Our dealers sell to homes that heat their main room with logs, and they have asked us for a freestanding wood-burning stove with a good view of the fire.
It has to burn cleanly, hold an evening's load and go into an ordinary living room.

1. We will build 3,000 a year.
2. With the door shut it is at most 760 mm wide, 800 mm deep and 920 mm high, over handles and controls. It weighs no more than 180 kg, for two people with a sack truck.
3. It burns logs up to 480 mm long and has at least 45 litres of room for wood.
4. It takes standard 6 in stove pipe from above, held by screws.
5. Our outside-air kit must fit at the back: a 127 mm duct with four screws on a 150 mm square.
6. It gives 8 kW at 12 Pa of chimney draught and no more than 2.5 g/h of particulates on cordwood.
7. The fire shows through a clear area of at least 360 x 200 mm, which must not soot over in normal use.
8. One hand sets the burn rate with under 10 N. The setting stays put, and the fire can't be starved completely.
9. The door seals with under 60 N at the hand. The owner can take up a worn seal without new parts. The door handle survives 200 N in any direction.
10. Cold ash goes into a container of at least 7 litres. Embers that fall from the open door land on the stove.
11. Papered walls 350 mm from the sides and back get no more than 65 K above room temperature.
12. The top carries 300 N of kettle and pipe.
13. Parts that burn away can be changed through the door with hand tools.
14. We are a plate and sheet-metal fabricator with a sand foundry. We have no press for drawn panels, and welders are our scarcest labour.

## Design

**What the log and the chimney decide**

Logs of 480 mm set the plan. Output sets the air: 8 kW at an assumed 70% efficiency and 15 MJ/kg is about 2.7 kg of wood an hour. At 10 kg of air per kg, that is 27 kg/h, or 6.3 l/s. At 12 Pa, air passes an opening at about 0.6 x 4.5 = 2.7 m/s, so the inlets need some 2,300 mm² in all.

| Choice | Options | Decision |
| --- | --- | --- |
| Log direction | Front to back, or side to side | Front to back needs 74 mm for front duct and log guard, 480 for the log, 96 behind it and 186 for the controls: 836 mm, over the 800 limit. Side to side it is. |
| Clean burning | Catalyst, or preheated air above the fire | A catalyst needs a bypass for lighting and is one more part to replace. Preheated air needs only ducts. |
| Base | Four legs, or a pedestal | Legs leave the ash pan and air inlets hanging in the open. A pedestal houses the pan and gathers air for the 127 mm kit. |
| Firebox corners | Separate front and sides, or one folded plate | Separate plates add two 458 mm seams, or 2.7 km of weld a year. We fold. |
| Door frame | Welded plate, or cast iron | A welded frame needs a rope channel bent round an arch and must stay flat after welding. Casting gives groove, pads and hinge ears in one piece. |

**A lined box that holds the load**

The body is 606 mm wide in 5 mm plate. Firebricks 32 mm thick leave 532 mm between the sides, so a 480 mm log has 26 mm at each end. The bricks are bought in three widths, all 229 mm long: nine on the floor and twelve standing on those. Folded tabs hold the wall bricks' tops. They stand in the flames, where a welded tab couldn't be changed, so each hangs on one screw from the fire side. Two plate guards keep logs off the glass.

The top is 8 mm plate. As a 100 mm strip over the 462 mm span, 300 N in the middle gives 300 x 462 / 4 / 1,067 = 32 MPa, and the same if it is split round the flue hole.

**Two air paths, one lever**

Primary air enters a floor inlet, runs along a sill, climbs both front corners and is turned down over the glass through a slot about 7 mm deep and 520 mm long. The slot has some 3,700 mm², so the damper does the metering.

The damper swings 20 degrees. Fully open, the blade still covers a 305 mm² corner of the 1,946 mm² inlet, leaving 1,640 mm². Closed, a 12 mm hole leaves 113 mm². Springs of 34 N press the blade to the floor. With friction of 0.3 on two faces, the outer spring takes 34 x 0.3 x 2 x 45 / 198 = 4.6 N at the grip; the pivot brings it to about 5 N.

Secondary air has no valve. It heats in an underfloor duct, a riser and channels, then leaves four stainless tubes by 116 jets of 3.5 mm, 1,116 mm² together. With the primary inlet that makes 2,750 mm², or 7.4 l/s before duct losses. The tubes lock on keys. Cut in the left channel itself, these couldn't be replaced alone, so they sit on a strip screwed to its fire side.

A vermiculite baffle lies on the tubes. Gas passes its front edge through 45 x 520 mm, more than the 138 mm flue hole. The ledges that shut the gaps beside the baffle stand in the flames too, and with its edge only 3 mm away there is no room for screw heads between them. They hang on the side channels by a lip, and a screw down through each lip holds them.

**A door that can be tightened**

A 16 mm rope sits in a groove 10 mm deep. With the door 3 mm off the firebox it is squeezed to 13 mm, or 19%. A fixed cam would need shims as the rope wears. Instead, the handle screws into the door by an M12 thread and carries the latch on two flats. With its M5 screw and the latch off, one turn brings the latch 1.75 mm closer. Eccentric hinge pins set the other side, by up to 0.7 mm. A split pin in place of the screw may crack when bent again, and take-up would then need a new part. The screw is tightened on the handle's end and used again; half the rope's 400 N pulls on it with 200 / 14.2 = 14 MPa. Its washer turns at a radius of 7.5 mm, and the notch begins 12 mm from the axis.

The handle is 12 mm 42CrMo4 bar. 200 N at the middle of the grip acts 155 mm from the thread where it leaves the door: 200 x 155 / 94 = 330 MPa. At the very end the lever is 194 mm and the stress 413 MPa, so a knock there would bend S355 bar, which yields at 355. Ours is hardened and tempered after bending to a yield of at least 700 MPa, 1.7 times that stress to allow for heat, which means buying in heat treatment.

**Keeping heat off the walls**

Sheet panels stand 21 mm off the sides, and a shield stands 47 mm off the back. Room air rises behind them, and a hood turns the rear stream forward over the top.

**Ash and embers**

A plugged hole in the hearth drops ash into a pan on runners. A shelf reaches 130 mm out from the firebox to catch embers. Its air marks are engraved 0.5 mm deep, as holes up to 10 mm wide would let small embers through to the floor.

**How each family is made**

| Pieces | Material | Process and what it asks |
| --- | --- | --- |
| Shell, back, floor, top, ducts, channels, key strip, ledges, tabs, keeper, damper, shelf, plinth | S235, 3 to 8 mm | Laser, which also engraves the shelf; brake, weld as needed; ducts are open sections closed by the walls |
| Flue collar | S235, 3 mm | Laser, roll, seam weld; holes cut flat |
| Hinge lugs | S235, 25 mm | Laser, drill, ream |
| Log guards, latch | S235, 8 mm | Laser |
| Pedestal, runners, pan, panels, shield, hood, cover, strip, clips, rails, brick retainers, glass frames | DC01, 1 to 2 mm | Laser, with brake where folded; one thickness each |
| Door, ash plug | Grey iron | Sand cast with draft; seats machined |
| Air tubes | Stainless 304 | Saw, mill; jets and slot from one side |
| Handle | 42CrMo4 bar | Saw, thread, tap, bend, mill; hardening and tempering bought in |
| Air rod | S355 bar | Saw |
| Hinge pins, damper bushes | Free-cutting steel | Turn |
| Grips; damper springs | Spring steel; stainless 304 | Coil |
| Glass clips | Stainless 301 | Stamp; 18,000 a year justify a small die |

Bricks, baffle, glass-ceramic pane, rope, tape and fasteners are bought.

**Building it from the inside out**

1. Weld floor, sill, hinge lugs, latch keeper, uprights, air deflector, back and ducts to the shell while its top is open.
2. Screw tabs, ledges and key strip to the channels and weld these in, then the top, collar, clips and rails. Paint.
3. Fit the damper, then the welded pedestal on four studs, its covers, the shelf and the pan.
4. Through the door opening, lay retainers and floor bricks, then wall bricks. Fit baffle, tubes, plug and log guards.
5. Build the door, hang it and set the hinge pins.
6. Fit panels, shield, hood and grips.

**Check against the brief**

| Need | Verdict |
| --- | --- |
| 1, 14. Volume, shop | Met for tooling: no drawn panels, and one small die. Welding hours not costed, which must be done before release |
| 2. Size, mass | Met: about 691 wide over the latched handle, 711 deep with the air lever open, 828 high; 161 kg |
| 3. Logs, room | Met: 532 mm; about 52 litres below the tubes and behind the log guards. Held at 40° to the 440 mm opening, a log 100 mm thick spans 432 mm |
| 4. Flue | Met: 153 mm bore, three screws |
| 5. Air kit | Met for fit. The lever's notch and loose pan also admit room air, so the stove isn't sealed from the room |
| 6. Output, particulates | To be tested |
| 7. View | Met for size: 406 x 235 at the crown, 217 high at the sides, with two 30 mm wide log guards behind its lower 82 mm. Any 360 x 200 mm of it takes in the guards: the buyer must allow that, or they must be 62 mm lower. Clean glass to be tested |
| 8. Air control | Met by calculation: about 5 N, held by friction, never shut |
| 9. Door | Sealing force to be tested: 55 to 58 N is estimated from 400 N of rope force, and a stiffer rope would miss, so we must set a limit on its stiffness. Take-up met: 1.75 mm a turn at the latch and 0.7 mm at the hinges, with every part used again; more wear there would need pins of greater throw; that the latch's screw still turns after long firing is to be tried. Handle met by calculation in bending: 413 MPa at its very end, against a yield of 700. Turned against its stops, it puts 200 x 154 = 31 N·m on the latch and the keeper or iron post; their hot strength is still to be worked out |
| 10. Ash, embers | Ash met: 8.2 litres up to the pan's hand slot. Embers met: the shelf has no holes to fall through and is 584 mm wide under a 440 mm opening |
| 11. Wall temperature | To be tested |
| 12. Top load | Met: 32 MPa, against about 100 for S235 at an assumed 400 °C |
| 13. Replacement | Met for bricks, tubes, brick tabs, ledges and tube keys; the screws of tabs, ledges and key strip are to be tried after long firing. The ledges come out after the baffle, with 84 mm above their screws for a key. The baffle's way out, tilted and turned, is to be tried on the first stove; if it sticks, the board must be split in two. Open for the sill, uprights, riser, channels and air deflector, which face the fire but are welded in: they must be proved to last, or be screwed in |

I accept three weak spots. Wall bricks stand on the floor bricks, so they come out first when the floor is relined. With the door open, the handle can be turned past its latched place. The door needs a ring core, because the backs of its hinge ears don't draw.

design.py (build123d, millimetres) builds the pieces and their assembly, and ends with product, the parts list, where each made piece names the folder of its shop programs. Part 1 of 2:

FILE: design.py
"""Freestanding wood-burning stove: a welded plate firebox on a pedestal, with a cast-iron door.

x = 0 is the centre line, y = 0 the face of the firebox, z = 0 the floor.
"""
from itertools import accumulate
from math import asin, cos, degrees, pi, radians, sin, sqrt, tan

from build123d import *


TOP_T, WALL, DUCT_T, BASE_T, LIGHT_T, CASE_T = 8, 5, 3, 2, 1.5, 1.2
M5, M6, M5_CLEAR, PILOT = 5, 6, 5.5, 3.7  # the pilot takes a 4.8 tapping screw
M5_CORE, M6_CORE, WASHER_T = 4.2, 5, 1.6

# Firebox
BODY_X, BODY_Y, BODY_Z, BODY_R = 303, 476, 310, 6
INNER_X, BACK_Y, FLOOR_Z, TOP_Z = BODY_X - WALL, 467, 315, 768
HEARTH_Z = FLOOR_Z + WALL
OPENING_W, OPENING_H, NOTCH_W, NOTCH_H = 440, 250, 21, 68
TOP_W, TOP_REAR, TOP_BEND_Y, TOP_LIP, TOP_DROP, TOP_R = 686, 488, -9, 41, 25, 15
FLUE_Y, FLUE_D, FLUE_H, LEDGE_D = 356, 153, 52, 138  # takes a 6 in stove pipe
FLUE_SCREWS, FLUE_SCREW_Z, FLUE_SCREW_D, FLUE_SEAM = (90, 210, 330), 44, 4.5, 150
ASH_Y, ASH_D = 140, 90
STUDS, STUD_L = [(x, y) for x in (-263, 263) for y in (100, 358)], 15  # self-clinching

# Air passages
DUCT_X, FRONT_DUCT_Y, SILL_H, PORT_W, PORT_H = 260, 66, 65, 46, 60
WASH_KNEE_Z, WASH_TOP, WASH_TIP = 697, 760, (14, 655)
UPRIGHT_H = WASH_TOP - DUCT_T - HEARTH_Z
INLET_AT, INLET_W, INLET_D, PILOT_JET_D, PILOT_JET_Z = (-25, 30), 70, 28, 6, 42
UNDER_X, UNDER_H, UNDER_Y, RISER_X, REAR_DUCT_Y = 46, 38, 215, 38, 429
CHANNEL_H, CHANNEL_PORT, RISER_PORT = 76, 50, 25
TUBE_D, TUBE_WALL, TUBE_L, TUBE_END, TUBE_Z, TUBE_YS = 25, 1.5, 539, 10, 640, (140, 222, 304, 386)
TUBE_HOLE, TILT_HOLE = 25.6, 27.6  # the right holes are taller, so that a tube tilts clear of the left bricks
JET_D, JET_PITCH, JETS, JET_X, JET_DIP = 3.5, 17, 29, 32, 20
KEY_W, KEY_H, KEY_DIP = 4, 3, 30
KEY_STRIP_ZS, KEY_SCREWS = (-8.5, 19), [(181, 5), (345, 5)]  # from the tubes' axes, before the strip is turned over to the left
LOCK_W, LOCK_X, LOCK_Y, LOCK_Z, LOCK_TURN = 6, TUBE_END + DUCT_T / 2, 5.9, 6, 40
WEDGE = ((4.2, 5), (-6.3, 2.5))  # place and width of each end of the tapered slot
CHANNEL_Z = TUBE_Z - CHANNEL_H / 2

# Lining
BRICK_L, BRICK_T, NARROW, MEDIUM, WIDE = 229, 32, 83, 102, 114
BRICK_Y, BRICK_X, REAR_BRICK_X, CENTRE_BRICK_Y, RETAINER_W = 75, 57.5, RISER_X + 1, 311, 9
ROW = (NARROW, MEDIUM, MEDIUM, MEDIUM)
ROW_JOINTS = list(accumulate(ROW, initial=BRICK_Y))
BAFFLE, BAFFLE_Z, BAFFLE_PLAY = (508, 318, 32), TUBE_Z + TUBE_D / 2, 2
LEDGE_W, LEDGE_H, LEDGE_NOTCH, LEDGE_LIP, LEDGE_SCREW_Y = 20, 21, 28, 30, 181
TAB_W, TAB_LAP, TAB_L, TAB_FLARE, TAB_Z = 50, 36, 30, 35, HEARTH_Z + BRICK_T + BRICK_L + 3
TAB_SCREW_H = 29
LOG_X, LOG_W, LOG_H, LOG_FOOT = 137, 30, 182, (130, 30)
PLUG_D, PLUG_T, SPIGOT_D, SPIGOT_H, RIB_H, EYE_D, EYE_Z = 106, 8, 84, 6, 28, 18, 20

# Door: its origin is the middle of the pane, on the plane of the rim, and its z points into the room
DOOR_Z, DOOR_GAP, DOOR_T, DOOR_TAPER = 535, 3, 25, 15
DOOR_X, DOOR_LOW, DOOR_HIGH, DOOR_R, ARCH_R = 257, -169, 179, 52, 1200
WINDOW_X, WINDOW_LOW, WINDOW_HIGH = 203, -115, 120
SEAT_Z, PAD_Z, RIM_W = 14, 5, 23
ROPE_D, ROPE_INSET, ROPE_Z, GROOVE_W = 16, 11.5, 2, 15.5
PANE_W, PANE_H, PANE_T, TAPE_T, TAPE_LAP, TAPE_SQUEEZE = 432, 256, 4, 2, 7.5, 0.7
PANE_PLAY, FRAME_T, FRAME_OVER, MITRE_GAP = 0.5, 1, 2, 0.4
POCKET = (PANE_W + 2 * (TAPE_T + PANE_PLAY), PANE_H + 2 * (TAPE_T + PANE_PLAY))  # the pads are milled to it, and centre pane and frames
CLIP_W, CLIP_REACH, CLIP_HEEL, CLIP_R = 20, 17, 6, 2
CLIP_X, CLIP_Y, SIDE_CLIP_YS = 227, 139, (-70, 75)
CLIPS = [((CLIP_X * s, y), 90 + 90 * s) for s in (-1, 1) for y in SIDE_CLIP_YS] + [((0, CLIP_Y * s), -90 * s) for s in (-1, 1)]
TRIM_HOLES = [(x, y) for x in (-137, 137) for y in (-138, 138)]  # for an optional overlay
CLIP_TAP, TRIM_TAP, TAP_RUNOUT = 11, 9, 4
HINGE_X, HINGE_Y, EAR_D, EAR_H, EAR_NECK, EAR_YS = 273, -16, 28, 35, 25, (-112, 60)
STOCK, SEAT_X, SEAT_R = 2, 258, 4  # the seats of the ears are milled
LUG_W, LUG_H, LUG_BORE, EAR_BORE = 19, 25, 8, 9.5
PIN_D, PIN_H, TOE_D, TOE_H, PIN_THROW, PIN_SLOT = 9.45, 31, 7.7, 19, 0.7, (2, 2)
EAR_X, EAR_Z = HINGE_X - PIN_THROW, -HINGE_Y - DOOR_GAP
SET_SCREW_L, DOOR_SWING = 8, 190.5

# Handle and latch
HANDLE_AT, HANDLE_D, HANDLE_POSE, ROSE_DS, ROSE_H = (-229, 23), 12, 135, (28, 22), 3
HANDLE_OUT, HANDLE_BEND, HANDLE_R, HANDLE_ARM = 74, 65, 20, 170
# The handle screws into the door, M12: with the latch taken off, one turn anticlockwise tightens a worn seal by a pitch
HANDLE_IN, HANDLE_PITCH, HANDLE_CORE, HANDLE_THREAD, FLATS, FLATS_PLAY = 21, 1.75, 10.2, 55, 8, 0.2
LATCH_Y, LATCH_T, LATCH_W, DOG_L, HEEL_L, LATCH_POSE, LATCH_SWING = 10, 8, 16, 21, 4.5, 155, 70
BOSS, POST_AT, POST_D, POST_H, FINGER_W, FINGER_L = (18, 44), 22, 14, 21, 8, 19  # the post is left as cast, and stands well clear of the latch's heel
LATCH_WASHER, KEEPER_X, RAMP_L, RAMP_H, LAND_L = (5.3, 15, 1.2), 15, 16, 4, 4
LATCH_IN = DOOR_GAP + LATCH_Y + LATCH_T / 2
FLATS_L = HANDLE_IN - LATCH_IN + LATCH_T / 2 + FLATS_PLAY
LATCH_X, LATCH_Z = HANDLE_AT[0], DOOR_Z + HANDLE_AT[1]

# Coil grips: wire, pitch, and the radius of the winding at every second turn
DOOR_GRIP = (3, 4.2, (7.35, 7.35, 7.35, 11, 14.5, 18, 19.5, 19, 17, 13.5, 9))
AIR_GRIP = (2.5, 3.6, (6.1, 6.1, 6.1, 11, 15, 17, 17, 15.5, 12.5, 8))
DOOR_GRIP_ON, AIR_GRIP_ON = 82, 63  # each rod runs on to the last turn of its grip and backs it

# Air control
PIVOT, AIR_SWING, AIR_ROD_D, AIR_ROD_X, AIR_ROD_DROP, AIR_ROD_L = (70, 36), 20, 10, 60.5, 26, 257
BLADE_L, BLADE_FRONT, BLADE_REAR, CHEEK_YS, IDLE_D = 138, -27, 18, (-12, 38), 12
STOP_R, STOP_ANGLE, BUSH_D, BUSH_BORE, BUSH_HEAD, THRUST_T = 45, 160, 9.7, 10, (16, 3), 2
SPRING_WIRE, SPRING_D, SPRING_COILS, SPRING_FREE, SPRING_L = 1.4, 14, 3, 16, 10
BUSH_L = WALL + THRUST_T + SPRING_L
DAMPER_SCREWS = [PIVOT, (PIVOT[0] + STOP_R * cos(radians(STOP_ANGLE)), PIVOT[1] + STOP_R * sin(radians(STOP_ANGLE)))]

# Ash shelf
SHELF_Z, SHELF_X, SHELF_NOSE_X, SHELF_D, SHELF_LIP, SHELF_RISE, SHELF_FLANGE = 324, 292, 263, 103, 30, 30, 27
SHELF_SCREWS, SHELF_SCREW_Z = (-192, 0, 192), 306
AIR_MARKS, AIR_MARK_Y, AIR_MARK_DEPTH = ((228, 10), (241, 7), (251, 4)), -90, 0.5  # engraved; they read as more air to the left

# Pedestal
PLINTH_W, PLINTH_YS, PLINTH_H = 582, (7, 455), 34
PED_X, PED_YS = 247.5, (47, 411)
PED_RETURN, PED_FLANGE, PED_RELIEF, STUD_CLEAR = 35, 30, 3, 7.5
TENON_W, TENON_XS, RUNNER_TENON_YS = 28, (-155, 0, 155), (-100, 100)
OUTSIDE_AIR_D, KIT_PITCH = 127, 150
COVER_SCREWS = [(x, z) for x in (-230, 230) for z in (70, 280)]
STRIP_XS, STRIP_Y, STRIP_Z, STRIP_TAB, STRIP_SCREW_Z = (-100, 172), 5.5, 271, 24, 287
STRIP_SCREWS = [(STRIP_XS[0] - STRIP_TAB / 2, STRIP_SCREW_Z), (STRIP_XS[1] + STRIP_TAB / 2, STRIP_SCREW_Z)]
ROD_NOTCH_XS, ROD_NOTCH_Z = (123, 153), 282
PAN_X, PAN_D, PAN_H, PAN_Z, PAN_SLOT_Z, PAN_LAP, PAN_PLAY = 165, 300, 128, 98, 98, 16, 2
RUNNER_X, RUNNER_Y, RUNNER_W = PAN_X + PAN_PLAY + BASE_T, PED_YS[0] + BASE_T + PAN_D / 2, 20
PAN_FRONT_W, PAN_FRONT_ZS, PULL_OUT, PULL_DOWN = 357, (88, 243), 30, 22

# Casing
PANEL_X, PANEL_YS, PANEL_Z, PANEL_H, PANEL_R = 325.5, (22, 484), 533, 444, 3
PANEL_LIP, PANEL_FLANGE, SHIELD_X, SHIELD_Y, SHIELD_TOP, RAIL_L = 14, 12, 272, 520, 765, 420
CASE_SCREW_X, CASE_SCREW_ZS, PANEL_CLIP_Y = 285, (-190, 0, 190), 43
RAIL_X = INNER_X - WALL  # the rails stand beside the fillet welds between back and shell
HOOD_X, HOOD_Y, HOOD_H, HOOD_SLOPE, HOOD_FOOT, HOOD_HOLE = 312, 227, 36, 20, 16, 181
HOOD_LIP, HOOD_DIP, VANE_X, VANE_H, VANE_LIP = 17, 20, 303, 20, 20
HOOD_SCREWS, HOOD_SCREW_Z = (-200, 0, 200), 748
DECK_Z = TOP_Z + TOP_T

ON_BASE = (Align.CENTER, Align.CENTER, Align.MIN)
UNDER_BASE = (Align.CENTER, Align.CENTER, Align.MAX)
CUT = Mode.SUBTRACT


def reach(point, length, angle):
    """The point that lies length away from point, at angle."""
    return point[0] + length * cos(radians(angle)), point[1] + length * sin(radians(angle))


def bent_line(points, radii):
    """Line feature: straights through points, with an arc at each corner."""
    at = points[0]
    for a, b, c, r in zip(points, points[1:], points[2:], radii):
        before, after = (b - a).normalized(), (c - b).normalized()
        setback = r * tan(radians(before.get_angle(after) / 2))
        Line(at, b - before * setback)
        at = TangentArc(b - before * setback, b + after * setback, tangent=before) @ 1
    Line(at, points[-1])


def fold(axis, points, t, start, end, r=None):
    """Feature: sheet t thick, folded to the left of the path through points, from start to end along axis. The inner radius is r, or else t."""
    plane, way = {"X": (Plane.YZ, Axis.X), "Y": (Plane.XZ, Axis.Y), "Z": (Plane.XY, Axis.Z)}[axis]
    near = [Vector(point) for point in points]
    left = [(b - a).normalized().rotate(Axis.Z, 90) for a, b in zip(near, near[1:])]
    far = [p + (m + n) * t / (1 + m.dot(n)) for p, m, n in zip(near, left[:1] + left, left + left[-1:])]
    outside = [m.cross(n).Z > 0 for m, n in zip(left, left[1:])]
    with BuildSketch() as section:
        with BuildLine():
            bent_line(near, [(r or t) + t * out for out in outside])
            bent_line(far, [(r or t) + t * (not out) for out in outside])
            Line(near[0], far[0])
            Line(near[-1], far[-1])
        make_face()
    extrude(Pos(way.direction * start) * (plane * section.face()), end - start, dir=way.direction)


def corners(sheet, t):
    """The edges that run through the thickness of a sheet."""
    return sheet.edges().filter_by(GeomType.LINE).filter_by(lambda e: abs(e.length - t) < 0.01)


def window(x0, x1, y0, y1, r=0, mode=Mode.ADD):
    """Sketch feature: a rectangle given by its sides."""
    with Locations(((x0 + x1) / 2, (y0 + y1) / 2)):
        RectangleRounded(x1 - x0, y1 - y0, r, mode=mode) if r else Rectangle(x1 - x0, y1 - y0, mode=mode)


def arched(half, low, high, r_low, r_high):
    """An outline with rounded corners whose top runs parallel to the door's arch."""
    radius = ARCH_R - DOOR_HIGH + high
    spring = high - radius + sqrt(radius**2 - half**2)
    with BuildSketch() as outline:
        with BuildLine():
            Polyline((-half, spring), (-half, low), (half, low), (half, spring))
            ThreePointArc((half, spring), (0, high), (-half, spring))
        make_face()
        fillet(outline.vertices().group_by(Axis.Y)[-1], r_high)
        fillet(outline.vertices().group_by(Axis.Y)[0], r_low)
    return outline.face()


def door_outline(inset, r_low):
    return arched(DOOR_X - inset, DOOR_LOW + inset, DOOR_HIGH - inset, r_low, DOOR_R - inset)


# ---- Firebox

def make_shell():
    """Front and sides in one plate."""
    with BuildPart() as shell:
        fold("Z", [(-BODY_X, BODY_Y), (-BODY_X, 0), (BODY_X, 0), (BODY_X, BODY_Y)], WALL, BODY_Z, TOP_Z, BODY_R)
        with BuildSketch(Plane.XZ):  # the tongue that the shelf is screwed to
            window(SHELF_SCREWS[0] - 20, SHELF_SCREWS[-1] + 20, SHELF_Z - SHELF_FLANGE, SHELF_Z, 5)
        extrude(amount=-WALL)
        with BuildSketch(Plane.XZ):
            with Locations((0, DOOR_Z)):
                RectangleRounded(OPENING_W, OPENING_H, WALL)
            with Locations((-OPENING_W / 2, LATCH_Z)):  # lets the latch through
                RectangleRounded(2 * NOTCH_W, NOTCH_H, WALL)
            with Locations([(x, SHELF_SCREW_Z) for x in SHELF_SCREWS]):
                Circle(M5 / 2)
        extrude(amount=-WALL, mode=CUT)
    return shell.part


def make_back():
    """Its tongue shuts the end of the underfloor duct"""
    with BuildPart() as back:
        with BuildSketch(Plane.XZ):
            window(-INNER_X, INNER_X, BODY_Z, TOP_Z)
            window(-UNDER_X - WALL, UNDER_X + WALL, FLOOR_Z - UNDER_H - WALL, HEARTH_Z, 5)
        extrude(amount=-WALL)
    return back.part


def make_floor():
    """With the primary inlet, the ash hole and the port to the riser"""
    with BuildPart() as floor:
        with BuildSketch() as plan:
            window(-INNER_X, INNER_X, WALL, BACK_Y)
            fillet(plan.vertices().group_by(Axis.Y)[0], BODY_R)
            window(DUCT_T - RISER_X, RISER_X - DUCT_T, REAR_DUCT_Y + DUCT_T, BACK_Y + WALL, DUCT_T, CUT)
            with Locations(INLET_AT):
                RectangleRounded(INLET_W, INLET_D, 4, mode=CUT)
            with Locations((0, ASH_Y)):
                Circle(ASH_D / 2, mode=CUT)
            with Locations(STUDS):
                Circle(M6 / 2, mode=CUT)
            with Locations(DAMPER_SCREWS):
                Circle(M5 / 2, mode=CUT)
        extrude(amount=WALL)
    return floor.part


def make_top_plate():
    """The notched ledge inside the collar stops the pipe."""
    knee = (TOP_BEND_Y, TOP_T)
    with BuildPart() as top:
        fold("X", [(TOP_REAR, TOP_T), knee, reach(knee, TOP_LIP, 180 + TOP_DROP)], TOP_T, -TOP_W / 2, TOP_W / 2, 1.5 * TOP_T)
        fillet(corners(top, TOP_T), TOP_R)
        with BuildSketch(Plane((0, FLUE_Y, 0))):
            Circle(LEDGE_D / 2)
            with PolarLocations(LEDGE_D / 2, len(FLUE_SCREWS), FLUE_SCREWS[0]):
                RectangleRounded(12, 12, 2)
        extrude(amount=TOP_T, mode=CUT)
    return top.part


def make_flue_collar():
    with BuildPart() as collar:
        with BuildSketch():
            Circle(FLUE_D / 2 + DUCT_T)
            Circle(FLUE_D / 2, mode=CUT)
        extrude(amount=FLUE_H)
        with Locations([Rot(Z=a) * Pos(FLUE_D / 2, 0, FLUE_SCREW_Z) * Rot(Y=90) for a in FLUE_SCREWS]):
            Hole(FLUE_SCREW_D / 2, 2 * DUCT_T)
    return collar.part


def make_sill():
    """Leads the primary air to both corners; the pilot jet feeds the coals"""
    with BuildPart() as sill:
        fold("X", [(FRONT_DUCT_Y, 0), (FRONT_DUCT_Y, SILL_H), (WALL, SILL_H)], DUCT_T, -DUCT_X, DUCT_X)
        with Locations(Plane.XZ * Pos(0, PILOT_JET_Z, -FRONT_DUCT_Y)):
            Hole(PILOT_JET_D / 2, DUCT_T)
    return sill.part


def make_upright():
    """Corner duct with a port at each end, the same left and right"""
    half = UPRIGHT_H / 2
    with BuildPart() as upright:
        fold("Z", [(INNER_X, FRONT_DUCT_Y), (DUCT_X, FRONT_DUCT_Y), (DUCT_X, WALL)], DUCT_T, -half, half)
        with BuildSketch(Plane.YZ.offset(DUCT_X)):
            with Locations((WALL, -half), (WALL, half)):
                RectangleRounded(2 * PORT_W, 2 * PORT_H, DUCT_T)
        extrude(amount=DUCT_T, mode=CUT)
    return upright.part


def make_air_wash():
    """Turns the primary air down over the glass. Its roof shuts the duct and both uprights before the top goes on"""
    with BuildPart() as wash:
        fold("X", [WASH_TIP, (FRONT_DUCT_Y, WASH_KNEE_Z), (FRONT_DUCT_Y, WASH_TOP), (WALL, WASH_TOP)], DUCT_T, -DUCT_X, DUCT_X)
        with BuildSketch(Plane.XY.offset(WASH_TOP)) as roof:
            window(-INNER_X, INNER_X, WALL, FRONT_DUCT_Y)
            fillet(roof.vertices().group_by(Axis.Y)[0], BODY_R)
            window(-DUCT_X - DUCT_T, DUCT_X + DUCT_T, FRONT_DUCT_Y - 2 * DUCT_T, FRONT_DUCT_Y, mode=CUT)
        extrude(amount=-DUCT_T)
    return wash.part


def make_underfloor_duct():
    """Takes secondary air from the pedestal to the riser"""
    with BuildPart() as duct:
        fold("Y", [(-UNDER_X, 0), (-UNDER_X, -UNDER_H), (UNDER_X, -UNDER_H), (UNDER_X, 0)], DUCT_T, UNDER_Y, BACK_Y)
    return duct.part


def make_riser():
    """Stands between the rear bricks"""
    with BuildPart() as riser:
        fold("Z", [(-RISER_X, BACK_Y), (-RISER_X, REAR_DUCT_Y), (RISER_X, REAR_DUCT_Y), (RISER_X, BACK_Y)], DUCT_T, 0, CHANNEL_Z - HEARTH_Z)
    return riser.part


def make_rear_channel():
    """Divides the secondary air between the side channels"""
    with BuildPart() as channel:
        fold("X", [(BACK_Y, CHANNEL_H), (REAR_DUCT_Y, CHANNEL_H), (REAR_DUCT_Y, 0), (BACK_Y, 0)], DUCT_T, -DUCT_X, DUCT_X)
        with BuildSketch(Plane((0, BACK_Y, 0))):
            RectangleRounded(2 * (RISER_X - DUCT_T), 2 * RISER_PORT, DUCT_T)
        extrude(amount=DUCT_T, mode=CUT)
        with Locations([Plane.XZ * Pos(s * (REAR_BRICK_X + MEDIUM), TAB_Z + TAB_SCREW_H - CHANNEL_Z, -REAR_DUCT_Y) for s in (-1, 1)]):
            Hole(M5 / 2, DUCT_T)
    return channel.part


def make_side_channel(keyed=False):
    """Carries the tubes"""
    h = CHANNEL_H / 2
    with BuildPart() as channel:
        fold("Y", [(INNER_X, h), (DUCT_X, h), (DUCT_X, -h), (INNER_X, -h)], DUCT_T, FRONT_DUCT_Y, BACK_Y)
        with Locations((DUCT_X + LEDGE_LIP / 2, LEDGE_SCREW_Y, -h if keyed else h)):  # takes the ledge's screw
            Cylinder(M5 / 2, 3 * DUCT_T, mode=CUT)
        with BuildSketch(Plane.YZ.offset(DUCT_X)):
            window(REAR_DUCT_Y + DUCT_T, BACK_Y + WALL, -CHANNEL_PORT / 2, CHANNEL_PORT / 2, DUCT_T)
            if keyed:
                with Locations([(y, 0) for y in TUBE_YS]):
                    Circle(TUBE_HOLE / 2)
                with Locations(KEY_SCREWS):
                    Circle(M5 / 2)
            else:
                with Locations([(y, (TILT_HOLE - TUBE_HOLE) / 2) for y in TUBE_YS]):
                    SlotOverall(TILT_HOLE, TUBE_HOLE, rotation=90)
            with Locations([(y, (TAB_Z + TAB_SCREW_H - TUBE_Z) * (-1 if keyed else 1)) for y in ROW_JOINTS[1::2]]):
                Circle(M5 / 2)
        extrude(amount=DUCT_T, mode=CUT)
    return channel.part

def make_keyed_channel():
    """The left channel, which takes the key strip"""
    return make_side_channel(keyed=True)


def make_key_strip():
    """Screwed to the fire side of the left channel: a key in each bay locks the tube"""
    with BuildPart() as strip:
        with BuildSketch(Plane.YZ.offset(DUCT_X)):
            window(TUBE_YS[0] - TUBE_D, TUBE_YS[-1] + TUBE_D, *KEY_STRIP_ZS, 3)
        extrude(amount=-DUCT_T)
        with BuildSketch(Plane.YZ.offset(DUCT_X)):
            with Locations([Pos(y, 0) * Rot(Z=-KEY_DIP) for y in TUBE_YS]):
                Circle(TUBE_HOLE / 2)
                window(-TUBE_D, KEY_H - TUBE_D / 2, -KEY_W / 2, KEY_W / 2, mode=CUT)
            with Locations(KEY_SCREWS):
                Circle(M5_CLEAR / 2)
        extrude(amount=-DUCT_T, mode=CUT)
    return strip.part


def make_air_tube():
    """A row of jets, and an L-shaped slot whose tapered leg is wedged on the key with pliers"""
    (y0, w0), (y1, w1) = WEDGE
    with BuildPart() as tube:
        with BuildSketch(Plane.YZ):
            Circle(TUBE_D / 2)
            Circle(TUBE_D / 2 - TUBE_WALL, mode=CUT)
        extrude(amount=TUBE_L)
        with BuildSketch(Plane.XY.offset(LOCK_Z)):
            with Locations((0, LOCK_Y)):
                SlotCenterToCenter(2 * LOCK_X, LOCK_W)
            Polygon((LOCK_X - w0 / 2, y0), (LOCK_X - w1 / 2, y1), (LOCK_X + w1 / 2, y1), (LOCK_X + w0 / 2, y0), align=None)
            with Locations((LOCK_X, y1)):
                Circle(w1 / 2)
        extrude(amount=TUBE_D / 2, mode=CUT)
        with Locations([Pos(JET_X + i * JET_PITCH, 0, TUBE_D / 2) * Rot(Z=90) for i in range(JETS)]):
            Hole(JET_D / 2, 2 * TUBE_WALL)
    return tube.part

def make_right_ledge():
    """Shuts the gap beside the baffle, between the tubes; its front end stops the baffle, and its lip hangs on the side channel"""
    top = CHANNEL_Z + CHANNEL_H
    low, tip, front = BAFFLE_Z - DUCT_T, DUCT_X - LEDGE_W, REAR_DUCT_Y - BAFFLE[1] - BAFFLE_PLAY - DUCT_T
    with BuildPart() as ledge:
        fold("Y", [(tip, low), (DUCT_X, low), (DUCT_X, top), (DUCT_X + LEDGE_LIP, top)], DUCT_T, front + 3 * DUCT_T, REAR_DUCT_Y)
        fold("Z", [(tip, front), (DUCT_X, front), (DUCT_X, front + LEDGE_W)], DUCT_T, low + 2 * DUCT_T, low + LEDGE_H)
        with Locations([(DUCT_X, y, low) for y in TUBE_YS]):
            Box(2 * LEDGE_W, LEDGE_NOTCH, 5 * DUCT_T, mode=CUT)
        with Locations((DUCT_X + LEDGE_LIP / 2, LEDGE_SCREW_Y, top)):
            Cylinder(M5_CLEAR / 2, 3 * DUCT_T, mode=CUT)
    return ledge.part


def make_left_ledge():
    return mirror(make_right_ledge(), Plane.YZ)


def make_brick_tab():
    """Holds the tops of two wall bricks, and flares below them to lead them in"""
    with BuildPart() as tab:
        fold("X", [reach((0, 0), TAB_L, 270 - TAB_FLARE), (0, 0), (0, TAB_LAP)], DUCT_T, -TAB_W / 2, TAB_W / 2)
        fillet(corners(tab, DUCT_T).group_by(Axis.Z)[0], 8)
        with Locations(Plane.XZ * Pos(0, TAB_SCREW_H)):
            Hole(M5_CLEAR / 2, DUCT_T)
    return tab.part


def make_brick_retainer():
    """Spaces the floor bricks from the wall"""
    x = -RETAINER_W
    with BuildPart() as retainer:
        fold("Y", [(0, BRICK_T), (x, BRICK_T), (x, 0), (0, 0)], LIGHT_T, -sum(ROW) / 2, sum(ROW) / 2)
    return retainer.part


def make_log_retainer():
    """Keeps logs off the glass; its foot is trapped between the sill and the floor bricks"""
    with BuildPart() as retainer:
        with BuildSketch(Plane.XZ) as outline:
            Rectangle(*LOG_FOOT, align=(Align.CENTER, Align.MIN))
            Rectangle(LOG_W, LOG_H, align=(Align.CENTER, Align.MIN))
            fillet(outline.vertices().filter_by(lambda v: v.Y > 0), 12)
        extrude(amount=-TOP_T)
    return retainer.part


def plug_casting():
    """The plug before its eye is drilled."""
    with BuildPart() as plug:
        with BuildSketch():
            Circle(PLUG_D / 2)
        extrude(amount=PLUG_T, taper=2)
        with BuildSketch():
            Circle(SPIGOT_D / 2)
        extrude(amount=-SPIGOT_H)
        chamfer(plug.edges().sort_by(Axis.Z)[0], 2)
        with BuildSketch(Plane.XY.offset(PLUG_T)):
            SlotOverall(60, 14)
        extrude(amount=RIB_H, taper=3)
        fillet(plug.faces().filter_by(Axis.Z).sort_by(Axis.Z)[-2].inner_wires()[0].edges(), 2.5)
        fillet(plug.faces().sort_by(Axis.Z)[-1].edges(), 2)
    return plug.part


def make_ash_plug():
    """A disc with a spigot under it, and a rib with an eye for the poker"""
    with BuildPart() as plug:
        add(plug_casting())
        with Locations(Plane.XZ * Pos(0, EYE_Z)):
            Hole(EYE_D / 2)
    return plug.part


def make_hinge_lug():
    with BuildPart() as lug:
        with BuildSketch():
            Circle(LUG_W / 2)
            window(-LUG_W / 2, LUG_W / 2, 0, -HINGE_Y)
            Circle(LUG_BORE / 2, mode=CUT)
        extrude(amount=-LUG_H)
    return lug.part


def make_keeper():
    """Stands behind the front plate, beside the notch: a ramp, a land and a stop for the latch"""
    slant = radians(180 - LATCH_POSE)
    stop = KEEPER_X * tan(slant) - LATCH_W / 2 / cos(slant)
    toe = stop + LAND_L + RAMP_L
    with BuildPart() as keeper:
        with BuildSketch(Plane.YZ.offset(-KEEPER_X)):
            Polygon((WALL, stop - LATCH_T), (LATCH_Y + LATCH_T, stop - LATCH_T), (LATCH_Y + LATCH_T, stop), (LATCH_Y, stop),
                    (LATCH_Y, stop + LAND_L), (LATCH_Y - RAMP_H, toe), (WALL, toe), align=None)
        extrude(amount=-TOP_T)
    return keeper.part


def make_panel_clip():
    """The lip of a side panel hooks behind it"""
    root = (BODY_X, PANEL_CLIP_Y)
    with BuildPart() as clip:
        fold("Z", [reach(root, 18, 90), root, reach(root, 14, 290)], LIGHT_T, -RAIL_L / 2, RAIL_L / 2)
    return clip.part


def make_shield_rail():
    """Takes the screws of a side panel and the rear shield"""
    back, face = BACK_Y + WALL, PANEL_YS[1] - CASE_T
    with BuildPart() as rail:
        fold("Z", [(RAIL_X, back), (RAIL_X, face), (SHIELD_X, face), (SHIELD_X, back)], LIGHT_T, -RAIL_L / 2, RAIL_L / 2)
        with Locations([Plane.XZ * Pos(CASE_SCREW_X, z) for z in CASE_SCREW_ZS]):
            Hole(PILOT / 2, SHIELD_Y)
    return rail.part


# ---- Door

def rope_path():
    return door_outline(ROPE_INSET, 14).outer_wire().moved(Pos(Z=ROPE_Z))


ROPE_SECTION = Plane((0, DOOR_LOW + ROPE_INSET, ROPE_Z), x_dir=(0, 1, 0), z_dir=(1, 0, 0))


def ear():
    """A hinge ear as cast: drafted both ways from its axis, with stock underneath."""
    with BuildPart() as boss:
        with BuildSketch():
            window(-EAR_D, EAR_D, -STOCK, EAR_H)
        extrude(amount=EAR_D, both=True, taper=1.5)
        with BuildSketch(Plane.XZ):
            Circle(EAR_D / 2)
            window(-EAR_NECK, 0, -9, 9)
        extrude(amount=2 * EAR_H, both=True, mode=Mode.INTERSECT)
    return boss.part


def door_casting():
    """The door as cast."""
    with BuildPart() as door:
        extrude(door_outline(0, 18), DOOR_T, dir=(0, 0, 1), taper=DOOR_TAPER)
        fillet(door.faces().sort_by(Axis.Z)[-1].edges(), 2)
        with Locations([(EAR_X, y, EAR_Z) for y in EAR_YS]):
            add(ear())
        fillet(door.edges(Select.NEW), 2)
        with Locations((*HANDLE_AT, DOOR_T)):
            Cone(ROSE_DS[0] / 2, ROSE_DS[1] / 2, ROSE_H, align=ON_BASE)
        # Recess for the pane, with pads for the screws, a boss for the handle and a post that stops the open latch
        extrude(door_outline(RIM_W, 6), SEAT_Z, dir=(0, 0, 1), taper=3, mode=CUT)
        fillet(door.edges(Select.LAST).group_by(Axis.Z)[-1], 3)
        with BuildSketch(Plane.XY.offset(PAD_Z)):
            with Locations([Pos(at) * Rot(Z=angle) for at, angle in CLIPS] + [Pos(at) * Rot(Z=90) for at in TRIM_HOLES]):
                Rectangle(40, CLIP_W + 2)
            Rectangle(POCKET[0] - 2 * STOCK, POCKET[1] - 2 * STOCK, mode=CUT)
        extrude(amount=SEAT_Z - PAD_Z, taper=-3)
        with BuildSketch():
            with Locations(reach(HANDLE_AT, POST_AT / 2, 270)):
                RectangleRounded(*BOSS, 3)
        extrude(amount=SEAT_Z, taper=-2)
        with Locations(reach(HANDLE_AT, POST_AT, 270)):
            Cone(POST_D / 2 - 0.3, POST_D / 2 + 0.5, POST_H, align=UNDER_BASE)
        with BuildSketch(Plane.XY.offset(SEAT_Z)):
            add(arched(WINDOW_X, WINDOW_LOW, WINDOW_HIGH, 12, 12))
        extrude(amount=DOOR_T - SEAT_Z, taper=-10, mode=CUT)
        # Groove for the rope
        with BuildSketch(ROPE_SECTION) as groove:
            with Locations((0, ROPE_D / 2)):
                Trapezoid(GROOVE_W, 12, 90 - DOOR_TAPER, align=(Align.CENTER, Align.MAX))
            fillet(groove.vertices().group_by(Axis.Y)[-1], 4)
        sweep(path=rope_path(), mode=CUT)
    return door.part


def make_door():
    with BuildPart() as door:
        add(door_casting())
        Box(*POCKET, SEAT_Z, align=ON_BASE, mode=CUT)
        with Locations(HANDLE_AT):
            Hole(HANDLE_D / 2)
        with BuildSketch(Plane.XY.offset(EAR_Z)):
            for y in EAR_YS:
                window(SEAT_X, SEAT_X + 2 * EAR_D, y - 3 * SEAT_R, y, SEAT_R)
        extrude(amount=EAR_D, both=True, mode=CUT)
        with Locations([(*at, DOOR_T) for at in TRIM_HOLES]):
            Cylinder(M6 / 2, TRIM_TAP, align=UNDER_BASE, mode=CUT)
            Cylinder(M6_CORE / 2, TRIM_TAP + TAP_RUNOUT, align=UNDER_BASE, mode=CUT)
        with Locations([(*at, PAD_Z) for at, _ in CLIPS]):
            Cylinder(M5 / 2, CLIP_TAP, align=ON_BASE, mode=CUT)
            Cylinder(M5_CORE / 2, CLIP_TAP + TAP_RUNOUT, align=ON_BASE, mode=CUT)
        with Locations([(EAR_X, y + EAR_H / 2, EAR_Z) for y in EAR_YS]):
            Cylinder(EAR_BORE / 2, EAR_H + 4, rotation=(90, 0, 0), mode=CUT)
            Cylinder(M5 / 2, EAR_D, align=UNDER_BASE, mode=CUT)  # set screw
    return door.part


def make_hinge_pin():
    """The toe is off centre, so that turning the pin moves the door"""
    with BuildPart() as pin:
        Cylinder(PIN_D / 2, PIN_H, align=ON_BASE)
        with Locations((PIN_THROW, 0)):
            Cylinder(TOE_D / 2, TOE_H, align=UNDER_BASE)
        chamfer(pin.edges().filter_by(GeomType.CIRCLE).sort_by(Axis.Z)[0], 1)
        chamfer(pin.edges().filter_by(GeomType.CIRCLE).sort_by(Axis.Z)[-1], 0.5)
        with Locations((0, 0, PIN_H)):
            Box(2 * PIN_D, *PIN_SLOT, align=UNDER_BASE, mode=CUT)
    return pin.part


def make_glass_frame():
    """One of two mitred angles that spread the clips' pressure round the pane"""
    x, y, w, gap = PANE_W / 2 + FRAME_OVER, PANE_H / 2 + FRAME_OVER, TAPE_LAP + FRAME_OVER, MITRE_GAP
    with BuildPart() as frame:
        with BuildSketch():
            Polygon((-x, y - gap), (-x, -y), (x - gap, -y), (x - w - gap, w - y), (w - x, w - y), (w - x, y - w - gap), align=None)
        extrude(amount=FRAME_T)
    return frame.part


def make_glass_clip():
    """Reaches over the glass frame"""
    with BuildPart() as clip:
        with BuildSketch():
            window(-CLIP_HEEL, CLIP_REACH, -CLIP_W / 2, CLIP_W / 2, CLIP_R)
            Circle(M5_CLEAR / 2, mode=CUT)
        extrude(amount=-LIGHT_T)
    return clip.part


def make_handle():
    """Its inner end is threaded, with two flats for the latch and a tapped hole for the latch's screw"""
    knee = (0, HANDLE_OUT)
    with BuildPart() as handle:
        with BuildLine(Plane.XZ):
            FilletPolyline((0, -HANDLE_IN), knee, reach(knee, HANDLE_ARM, 90 - HANDLE_BEND), radius=HANDLE_R)
        with BuildSketch(Plane.XY.offset(-HANDLE_IN)):
            Circle(HANDLE_D / 2)
        sweep()
        chamfer(handle.faces().filter_by(GeomType.PLANE).edges(), 0.8)
        end = Pos(Z=-HANDLE_IN) * Rot(Z=LATCH_POSE - HANDLE_POSE)
        with Locations([end * Pos(Y=s * FLATS) for s in (-1, 1)]):
            Box(HANDLE_D, FLATS, FLATS_L, align=ON_BASE, mode=CUT)
        with Locations(end):
            Cylinder(M5 / 2, CLIP_TAP, align=ON_BASE, mode=CUT)
            Cylinder(M5_CORE / 2, CLIP_TAP + TAP_RUNOUT, align=ON_BASE, mode=CUT)
    return handle.part


def make_latch():
    """Sits on the handle's flats. Its finger meets the door's post once the handle is past upright, so that it stays open"""
    finger = 270 - LATCH_POSE + LATCH_SWING + degrees(asin((POST_D + FINGER_W) / 2 / POST_AT))
    with BuildPart() as latch:
        with BuildSketch():
            Circle((HANDLE_D + FLATS_PLAY) / 2)
            Rectangle(LATCH_W, FLATS + FLATS_PLAY, mode=Mode.INTERSECT)
        bore = extrude(amount=LATCH_T, both=True, mode=Mode.PRIVATE)
        with BuildSketch():
            with Locations(((DOG_L - HEEL_L) / 2, 0)):
                SlotCenterToCenter(DOG_L + HEEL_L, LATCH_W)
            with Locations(reach((0, 0), FINGER_L / 2, finger)):
                SlotCenterToCenter(FINGER_L, FINGER_W, rotation=finger)
        extrude(amount=LATCH_T / 2, both=True)
        add(bore, mode=CUT)
    return latch.part


def half_turns(radii):
    """The radius of each half turn of a coil grip."""
    return [round(a + (b - a) * k / 4, 2) for a, b in zip(radii, radii[1:]) for k in range(4)]


def coil(wire, pitch, radii):
    """A barrel-shaped winding whose neck grips its rod."""
    points, x = [], radii[0]
    for i, r in enumerate(half_turns(radii)):
        centre = x - r * (-1) ** i
        points += [(centre + r * cos(pi * (i + k / 6)), r * sin(pi * (i + k / 6)), pitch * (i + k / 6) / 2) for k in range(6)]
        x = 2 * centre - x
    with BuildPart() as grip:
        with BuildLine():
            path = Spline(*points, (x, 0, pitch * (i + 1) / 2))
        with BuildSketch(Plane(path @ 0, z_dir=path % 0)):
            Circle(wire / 2)
        sweep(is_frenet=True)
    return grip.part


def make_door_grip():
    return coil(*DOOR_GRIP)


def make_air_grip():
    return coil(*AIR_GRIP)


# ---- Air control

def make_damper():
    """Drawn open. The slot ends are its stops; the small hole feeds a low fire"""
    cheek = AIR_ROD_X - AIR_ROD_D / 2
    root = cheek - 4 * WALL
    blade = [Vector(p).rotate(Axis.Z, -AIR_SWING) for p in ((-BLADE_L, BLADE_REAR), (-BLADE_L, BLADE_FRONT), (0, BLADE_FRONT))]
    with BuildPart() as damper:
        with BuildSketch() as plan:
            Polygon(*blade, (root, CHEEK_YS[0]), (root, CHEEK_YS[1]), align=None)
            fillet(plan.vertices().sort_by(Axis.X)[:3], 5)
            Circle(BUSH_BORE / 2, mode=CUT)
            with BuildLine(mode=Mode.PRIVATE) as slot:
                CenterArc((0, 0), STOP_R, STOP_ANGLE - AIR_SWING, AIR_SWING)
            SlotArc(slot.wire(), BUSH_BORE, mode=CUT)
            with Locations((Vector(INLET_AT) - Vector(PIVOT)).rotate(Axis.Z, -AIR_SWING)):
                Circle(IDLE_D / 2, mode=CUT)
        extrude(amount=-WALL)
        fold("Y", [(cheek, -AIR_ROD_DROP - AIR_ROD_D / 2 - 3), (cheek, 0), (root, 0)], WALL, *CHEEK_YS)
    return damper.part


def make_air_rod():
    with BuildPart() as rod:
        Cylinder(AIR_ROD_D / 2, AIR_ROD_L, align=ON_BASE)
    return rod.part


def make_damper_bush():
    """One is the pivot and the other the stop; each is screwed tight to the floor and seats a spring"""
    with BuildPart() as bush:
        Cylinder(BUSH_D / 2, BUSH_L, align=ON_BASE)
        Cylinder(BUSH_HEAD[0] / 2, BUSH_HEAD[1], align=UNDER_BASE)
        Hole(M5_CLEAR / 2)
    return bush.part


def make_damper_spring():
    """Presses the damper to the floor, so that friction holds any setting"""
    return make_ring(SPRING_D - 2 * SPRING_WIRE, SPRING_D, SPRING_L)


# ---- Shelf and pedestal

def make_ash_shelf():
    knee = (-SHELF_D, 0)
    with BuildPart() as shelf:
        fold("X", [(0, -SHELF_FLANGE), (0, 0), knee, reach(knee, SHELF_LIP, 180 - SHELF_RISE)], DUCT_T, -SHELF_X, SHELF_X)
        with BuildSketch():
            Polygon((SHELF_X, -2 * DUCT_T), (SHELF_NOSE_X, DUCT_T - SHELF_D), (SHELF_NOSE_X, -2 * SHELF_D), (SHELF_X, -2 * SHELF_D), align=None)
            mirror(about=Plane.YZ)
        extrude(amount=SHELF_LIP, both=True, mode=CUT)
        fillet(corners(shelf, DUCT_T).group_by(Axis.Y)[0], 20)
        chamfer(shelf.edges().filter_by(Axis.Y).group_by(Axis.Z)[0], 16)
        with Locations([Plane.XZ * Pos(x, SHELF_SCREW_Z - SHELF_Z) for x in SHELF_SCREWS]):
            Hole(M5_CLEAR / 2, DUCT_T)
        for x, d in AIR_MARKS:
            with Locations((x, AIR_MARK_Y, 0)):
                Cylinder(d / 2, AIR_MARK_DEPTH, align=UNDER_BASE, mode=CUT)
    return shelf.part


def tenons():
    """Where the pedestal's walls are tabbed into the plinth."""
    front = [Pos(x, PED_YS[0] + BASE_T / 2, PLINTH_H) for x in TENON_XS]
    return front + [Pos(s * (PED_X - BASE_T / 2), sum(PED_YS) / 2, PLINTH_H) * Rot(Z=90) for s in (-1, 1)]


def make_plinth():
    front, rear = PLINTH_YS
    runners = [Pos(s * (RUNNER_X - RUNNER_W - BASE_T / 2), RUNNER_Y + y, PLINTH_H) * Rot(Z=90) for s in (-1, 1) for y in RUNNER_TENON_YS]
    with BuildPart() as plinth:
        fold("X", [(rear, 0), (rear, PLINTH_H), (front, PLINTH_H), (front, 0)], DUCT_T, -PLINTH_W / 2, PLINTH_W / 2, 4)
        with Locations(tenons() + runners):
            Box(TENON_W + 1, DUCT_T, DUCT_T, align=UNDER_BASE, mode=CUT)
    return plinth.part

def make_pedestal():
    front, rear = PED_YS
    x, top = PED_X, FLOOR_Z - BASE_T
    with BuildPart() as pedestal:
        fold("Z", [(PED_RETURN - x, rear), (-x, rear), (-x, front), (x, front), (x, rear), (x - PED_RETURN, rear)], BASE_T, PLINTH_H, FLOOR_Z)
        with Locations(tenons()):
            Box(TENON_W, BASE_T, DUCT_T, align=UNDER_BASE)
        # The firebox stands on the walls' edges; relieved flanges take its studs
        with BuildSketch(Plane.YZ):
            window(front + PED_FLANGE - PED_RELIEF, rear - PED_FLANGE + PED_RELIEF, top - 2 * BASE_T, HEARTH_Z)
        extrude(amount=x, both=True, mode=CUT)
        with BuildPart():
            fold("Y", [(x, top - 10), (x, top), (x + PED_FLANGE, top)], BASE_T, front + PED_FLANGE, rear - PED_FLANGE)
            mirror(about=Plane.YZ)
        with Locations([(*at, top) for at in STUDS]):
            Hole(STUD_CLEAR / 2, BASE_T)
        with BuildSketch(Plane.XZ.offset(-front)):  # openings for the pan and the damper
            window(-PAN_X - PAN_PLAY, PAN_X + PAN_PLAY, PAN_Z, PAN_Z + PAN_H + PAN_PLAY, 2)
            window(*STRIP_XS, STRIP_Z + 3, HEARTH_Z, 3)
            with Locations(STRIP_SCREWS):
                Circle(PILOT / 2)
        extrude(amount=-BASE_T, mode=CUT)
        with Locations([Plane.XZ * Pos(*at, -rear) for at in COVER_SCREWS]):
            Hole(PILOT / 2, BASE_T)
    return pedestal.part


def make_pan_runner():
    """Carries and guides the ash pan, and keeps it from tipping; no edge of it stands inside the opening"""
    leg, ledge, rail = RUNNER_X - RUNNER_W, PAN_Z - BASE_T, PAN_Z + PAN_H + PAN_PLAY + BASE_T
    with BuildPart() as runner:
        fold("Y", [(leg, PLINTH_H), (leg, ledge), (RUNNER_X, ledge), (RUNNER_X, rail), (leg, rail)], BASE_T, -PAN_D / 2, PAN_D / 2)
        with Locations([(leg - BASE_T / 2, y, PLINTH_H) for y in RUNNER_TENON_YS]):
            Box(BASE_T, TENON_W, DUCT_T, align=UNDER_BASE)
    return runner.part


def make_pedestal_cover():
    """Notched for the underfloor duct"""
    with BuildPart() as cover:
        with BuildSketch(Plane.XZ):
            window(4 - PED_X, PED_X - 4, PLINTH_H + 1, FLOOR_Z - 1, 3)
            window(-UNDER_X - 6, UNDER_X + 6, FLOOR_Z - UNDER_H - 2, HEARTH_Z, 3, CUT)
            with Locations((0, (PLINTH_H + BODY_Z) / 2)):
                Circle(OUTSIDE_AIR_D / 2, mode=CUT)
                with GridLocations(KIT_PITCH, KIT_PITCH, 2, 2):
                    Circle(PILOT / 2, mode=CUT)
            with Locations(COVER_SCREWS):
                Circle(M5_CLEAR / 2, mode=CUT)
        extrude(amount=-CASE_T)
    return cover.part

def make_front_strip():
    """Boxes the damper in, so that it draws from the pedestal; the air rod runs in its notch"""
    (left, right), wall, bend = STRIP_XS, PED_YS[0] - CASE_T, 2 * CASE_T
    with BuildPart() as strip:
        fold("Z", [(left - STRIP_TAB, wall), (left, wall), (left, STRIP_Y), (right, STRIP_Y), (right, wall), (right + STRIP_TAB, wall)],
             CASE_T, STRIP_Z + bend, FLOOR_Z - 1)
        fold("X", [(STRIP_Y, ROD_NOTCH_Z), (STRIP_Y, STRIP_Z), (PED_YS[0] - 0.5, STRIP_Z)], CASE_T, left + bend, right - bend)
        with BuildSketch(Plane.XZ):
            window(*ROD_NOTCH_XS, ROD_NOTCH_Z, HEARTH_Z, 3)
            with Locations(STRIP_SCREWS):
                Circle(M5_CLEAR / 2)
        extrude(amount=-PED_YS[0], mode=CUT)
    return strip.part


def make_ash_pan():
    """A folded tray with lapped corners and a hand slot at the back"""
    x, bend, lap = PAN_X, 2 * CASE_T, CASE_T + 0.1
    with BuildPart() as pan:
        fold("Z", [(x - PAN_LAP, lap), (x, lap), (x, PAN_D - lap), (x - PAN_LAP, PAN_D - lap)], CASE_T, bend, PAN_H)
        mirror(about=Plane.YZ)
        fold("Y", [(-x, PAN_H), (-x, 0), (x, 0), (x, PAN_H)], CASE_T, lap + bend, PAN_D - lap - bend)
        fold("X", [(0, PAN_H), (0, 0), (PAN_D, 0), (PAN_D, PAN_H)], CASE_T, bend - x, x - bend)
        with BuildSketch(Plane.XZ.offset(-PAN_D)):
            with Locations((0, PAN_SLOT_Z)):
                SlotOverall(100, 25)
        extrude(amount=CASE_T, mode=CUT)
    return pan.part


def make_pan_front():
    low, high = PAN_FRONT_ZS
    with BuildPart() as front:
        fold("X", [(0, low), (0, high), (-PULL_OUT, high), (-PULL_OUT, high - PULL_DOWN)], BASE_T, -PAN_FRONT_W / 2, PAN_FRONT_W / 2)
        fillet(corners(front, BASE_T), 8)
    return front.part


# ---- Casing

def make_side_panel():
    """The same left and right."""
    front, rear = PANEL_YS
    h, bend = PANEL_H / 2, PANEL_R + CASE_T
    with BuildPart() as panel:
        fold("Z", [(BODY_X, front + PANEL_LIP), (BODY_X, front), (PANEL_X, front), (PANEL_X, rear), (SHIELD_X + 2, rear)], CASE_T, bend - h, h - bend, PANEL_R)
        x = PANEL_X - PANEL_FLANGE
        fold("Y", [(x, -h), (PANEL_X, -h), (PANEL_X, h), (x, h)], CASE_T, front + 2 * bend, rear - 2 * bend, PANEL_R)
        with Locations([Plane.XZ * Pos(CASE_SCREW_X, z, -rear) for z in CASE_SCREW_ZS]):
            Hole(M5_CLEAR / 2, CASE_T)
    return panel.part


def make_rear_shield():
    """Open below and above, so that air rises into the hood"""
    x, foot = SHIELD_X, PANEL_YS[1] + CASE_T
    with BuildPart() as shield:
        fold("Z", [(INNER_X, foot), (x, foot), (x, SHIELD_Y), (-x, SHIELD_Y), (-x, foot), (-INNER_X, foot)], CASE_T, PANEL_Z - PANEL_H / 2, SHIELD_TOP)
        with BuildSketch(Plane.XZ):
            with Locations([(s * CASE_SCREW_X, PANEL_Z + z) for s in (-1, 1) for z in CASE_SCREW_ZS]):
                Circle(M5_CLEAR / 2)
            with Locations([(at, HOOD_SCREW_Z) for at in HOOD_SCREWS]):
                Circle(PILOT / 2)
        extrude(amount=-SHIELD_Y, mode=CUT)
    return shield.part


def front_lip(half, z, length):
    """Feature: the lip that dips along the front of the hood's sheets."""
    knee = (HOOD_Y - 1, z)
    with BuildPart() as lip:
        fold("X", [(HOOD_Y + 10, z), knee, reach(knee, length, 180 + HOOD_DIP)], CASE_T, -half, half)
        fillet(corners(lip, CASE_T).group_by(Axis.Y)[0], 6)
    add(lip.part)


def make_hood():
    side = [(HOOD_X - HOOD_FOOT, 0), (HOOD_X, 0), (HOOD_X, HOOD_H - HOOD_SLOPE), (HOOD_X - HOOD_SLOPE, HOOD_H)]
    skirt, eave = SHIELD_Y + CASE_T, TOP_REAR + 2
    with BuildPart() as hood:
        fold("Y", side + [(-x, z) for x, z in side[::-1]], CASE_T, HOOD_Y, TOP_REAR)
        front_lip(HOOD_X - HOOD_SLOPE - 2, HOOD_H, HOOD_LIP)
        # The skirt is screwed to the rear shield
        fold("X", [(skirt, HOOD_SCREW_Z - DECK_Z - 12), (skirt, HOOD_H - skirt + eave), (eave, HOOD_H), (eave - 10, HOOD_H)], CASE_T, -SHIELD_X, SHIELD_X)
        with Locations([Plane.XZ * Pos(x, HOOD_SCREW_Z - DECK_Z, -skirt) for x in HOOD_SCREWS]):
            Hole(M5_CLEAR / 2, CASE_T)
        with Locations((0, FLUE_Y, HOOD_H)):
            Hole(HOOD_HOLE / 2)
    return hood.part


def make_hood_vane():
    """The second sheet in the hood; it stands on the hood's feet."""
    with BuildPart() as vane:
        fold("Y", [(VANE_X, CASE_T), (VANE_X, VANE_H), (-VANE_X, VANE_H), (-VANE_X, CASE_T)], CASE_T, HOOD_Y, TOP_REAR)
        front_lip(VANE_X - 3, VANE_H, VANE_LIP)
        with Locations((0, FLUE_Y, VANE_H)):
            Hole(HOOD_HOLE / 2)
    return vane.part


# ---- Bought parts; screws are drawn without threads and recesses

def make_brick(width):
    with BuildPart() as brick:
        Box(width, BRICK_T, BRICK_L)
    return brick.part


def make_baffle():
    with BuildPart() as baffle:
        Box(*BAFFLE, align=(Align.CENTER, Align.MAX, Align.MIN))
    return baffle.part


def make_pane():
    with BuildPart() as pane:
        Box(PANE_W, PANE_H, PANE_T)
    return pane.part


def make_pane_tape():
    """Folded round the pane's edge; seat and frames squeeze it."""
    with BuildPart() as tape:
        Box(PANE_W + 2 * TAPE_T, PANE_H + 2 * TAPE_T, PANE_T + 2 * (TAPE_T + TAPE_SQUEEZE))
        Box(PANE_W, PANE_H, PANE_T, mode=CUT)
        Box(PANE_W - 2 * TAPE_LAP, PANE_H - 2 * TAPE_LAP, DOOR_T, mode=CUT)
    return tape.part


def make_door_rope():
    """The groove and the front of the firebox squeeze it. It is drawn round, and without its butt joint on the hinge side"""
    with BuildPart() as rope:
        with BuildSketch(ROPE_SECTION):
            Circle(ROPE_D / 2)
        sweep(path=rope_path())
    return rope.part


def make_screw(d, length, head_d, head_h):
    with BuildPart() as screw:
        Cylinder(head_d / 2, head_h, align=ON_BASE)
        fillet(screw.edges().sort_by(Axis.Z)[-1], 0.7 * head_h)
        Cylinder(d / 2, length, align=UNDER_BASE)
    return screw.part


def make_ring(bore, outside, height):
    with BuildPart() as ring:
        Cylinder(outside / 2, height, align=ON_BASE)
        Hole(bore / 2)
    return ring.part


def make_dowel(d, length):
    with BuildPart() as dowel:
        Cylinder(d / 2, length, align=ON_BASE)
    return dowel.part


def make_set_screw():
    with BuildPart() as screw:
        Cylinder(M5 / 2, SET_SCREW_L, align=UNDER_BASE)
    return screw.part


def make_nut():
    with BuildPart() as nut:
        with BuildSketch():
            RegularPolygon(10 / 2, 6, major_radius=False)
            Circle(M6 / 2, mode=CUT)
        extrude(amount=5.2)
    return nut.part


if __name__ == "__main__":
    FLIP = [Location(), Rot(Y=180)]  # right, then left
    TURN = [Location(), Rot(Z=180)]
    FACING_FRONT, FACING_BACK, FACING_DOWN = Rot(X=90), Rot(X=-90), Rot(X=180)
    door = Pos(0, -DOOR_GAP, DOOR_Z) * FACING_FRONT
    spindle = door * Pos(HANDLE_AT)
    handle = spindle * Rot(Z=HANDLE_POSE)
    latch = spindle * Pos(Z=-LATCH_IN) * Rot(Z=LATCH_POSE)
    arm = handle * Pos(Z=HANDLE_OUT) * Rot(Y=HANDLE_BEND)
    pane = door * Pos(Z=SEAT_Z - TAPE_T - PANE_T / 2)
    damper = Pos(*PIVOT, FLOOR_Z) * Rot(Z=AIR_SWING)
    air_rod = damper * Pos(AIR_ROD_X, CHEEK_YS[1], -AIR_ROD_DROP) * FACING_FRONT
    bushes = [Pos(*at, FLOOR_Z - BUSH_L) for at in DAMPER_SCREWS]
    clips = [door * Pos(*at, PAD_Z) * Rot(Z=angle) for at, angle in CLIPS]
    tabs = [Pos(s * DUCT_X, y, TAB_Z) * Rot(Z=-90 * s) for s in (1, -1) for y in ROW_JOINTS[1::2]]
    tabs += [Pos(s * (REAR_BRICK_X + MEDIUM), REAR_DUCT_Y, TAB_Z) for s in (1, -1)]
    fireside = [tab * Pos(0, -DUCT_T, TAB_SCREW_H) * FACING_FRONT for tab in tabs]
    fireside += [Pos(DUCT_T - DUCT_X, y, TUBE_Z - z) * Rot(Y=90) for y, z in KEY_SCREWS]
    fireside += [latch * Pos(Z=-LATCH_T / 2 - LATCH_WASHER[2]) * FACING_DOWN]
    fireside += [Pos(s * (DUCT_X + LEDGE_LIP / 2), LEDGE_SCREW_Y, CHANNEL_Z + CHANNEL_H + DUCT_T) for s in (1, -1)]
    tapping = [Pos(x, PED_YS[0] - CASE_T, z) * FACING_FRONT for x, z in STRIP_SCREWS]
    tapping += [Pos(x, PED_YS[1] + CASE_T, z) * FACING_BACK for x, z in COVER_SCREWS]
    tapping += [Pos(s * CASE_SCREW_X, PANEL_YS[1] + CASE_T, PANEL_Z + z) * FACING_BACK for s in (1, -1) for z in CASE_SCREW_ZS]
    tapping += [Pos(x, SHIELD_Y + CASE_T, HOOD_SCREW_Z) * FACING_BACK for x in HOOD_SCREWS]

    # Bricks, in the order of laying: width, middle, rotation
    flat_z, wall_z = HEARTH_Z + BRICK_T / 2, HEARTH_Z + BRICK_T + BRICK_L / 2
    row = [(w, y + w / 2) for w, y in zip(ROW, ROW_JOINTS)][::-1]
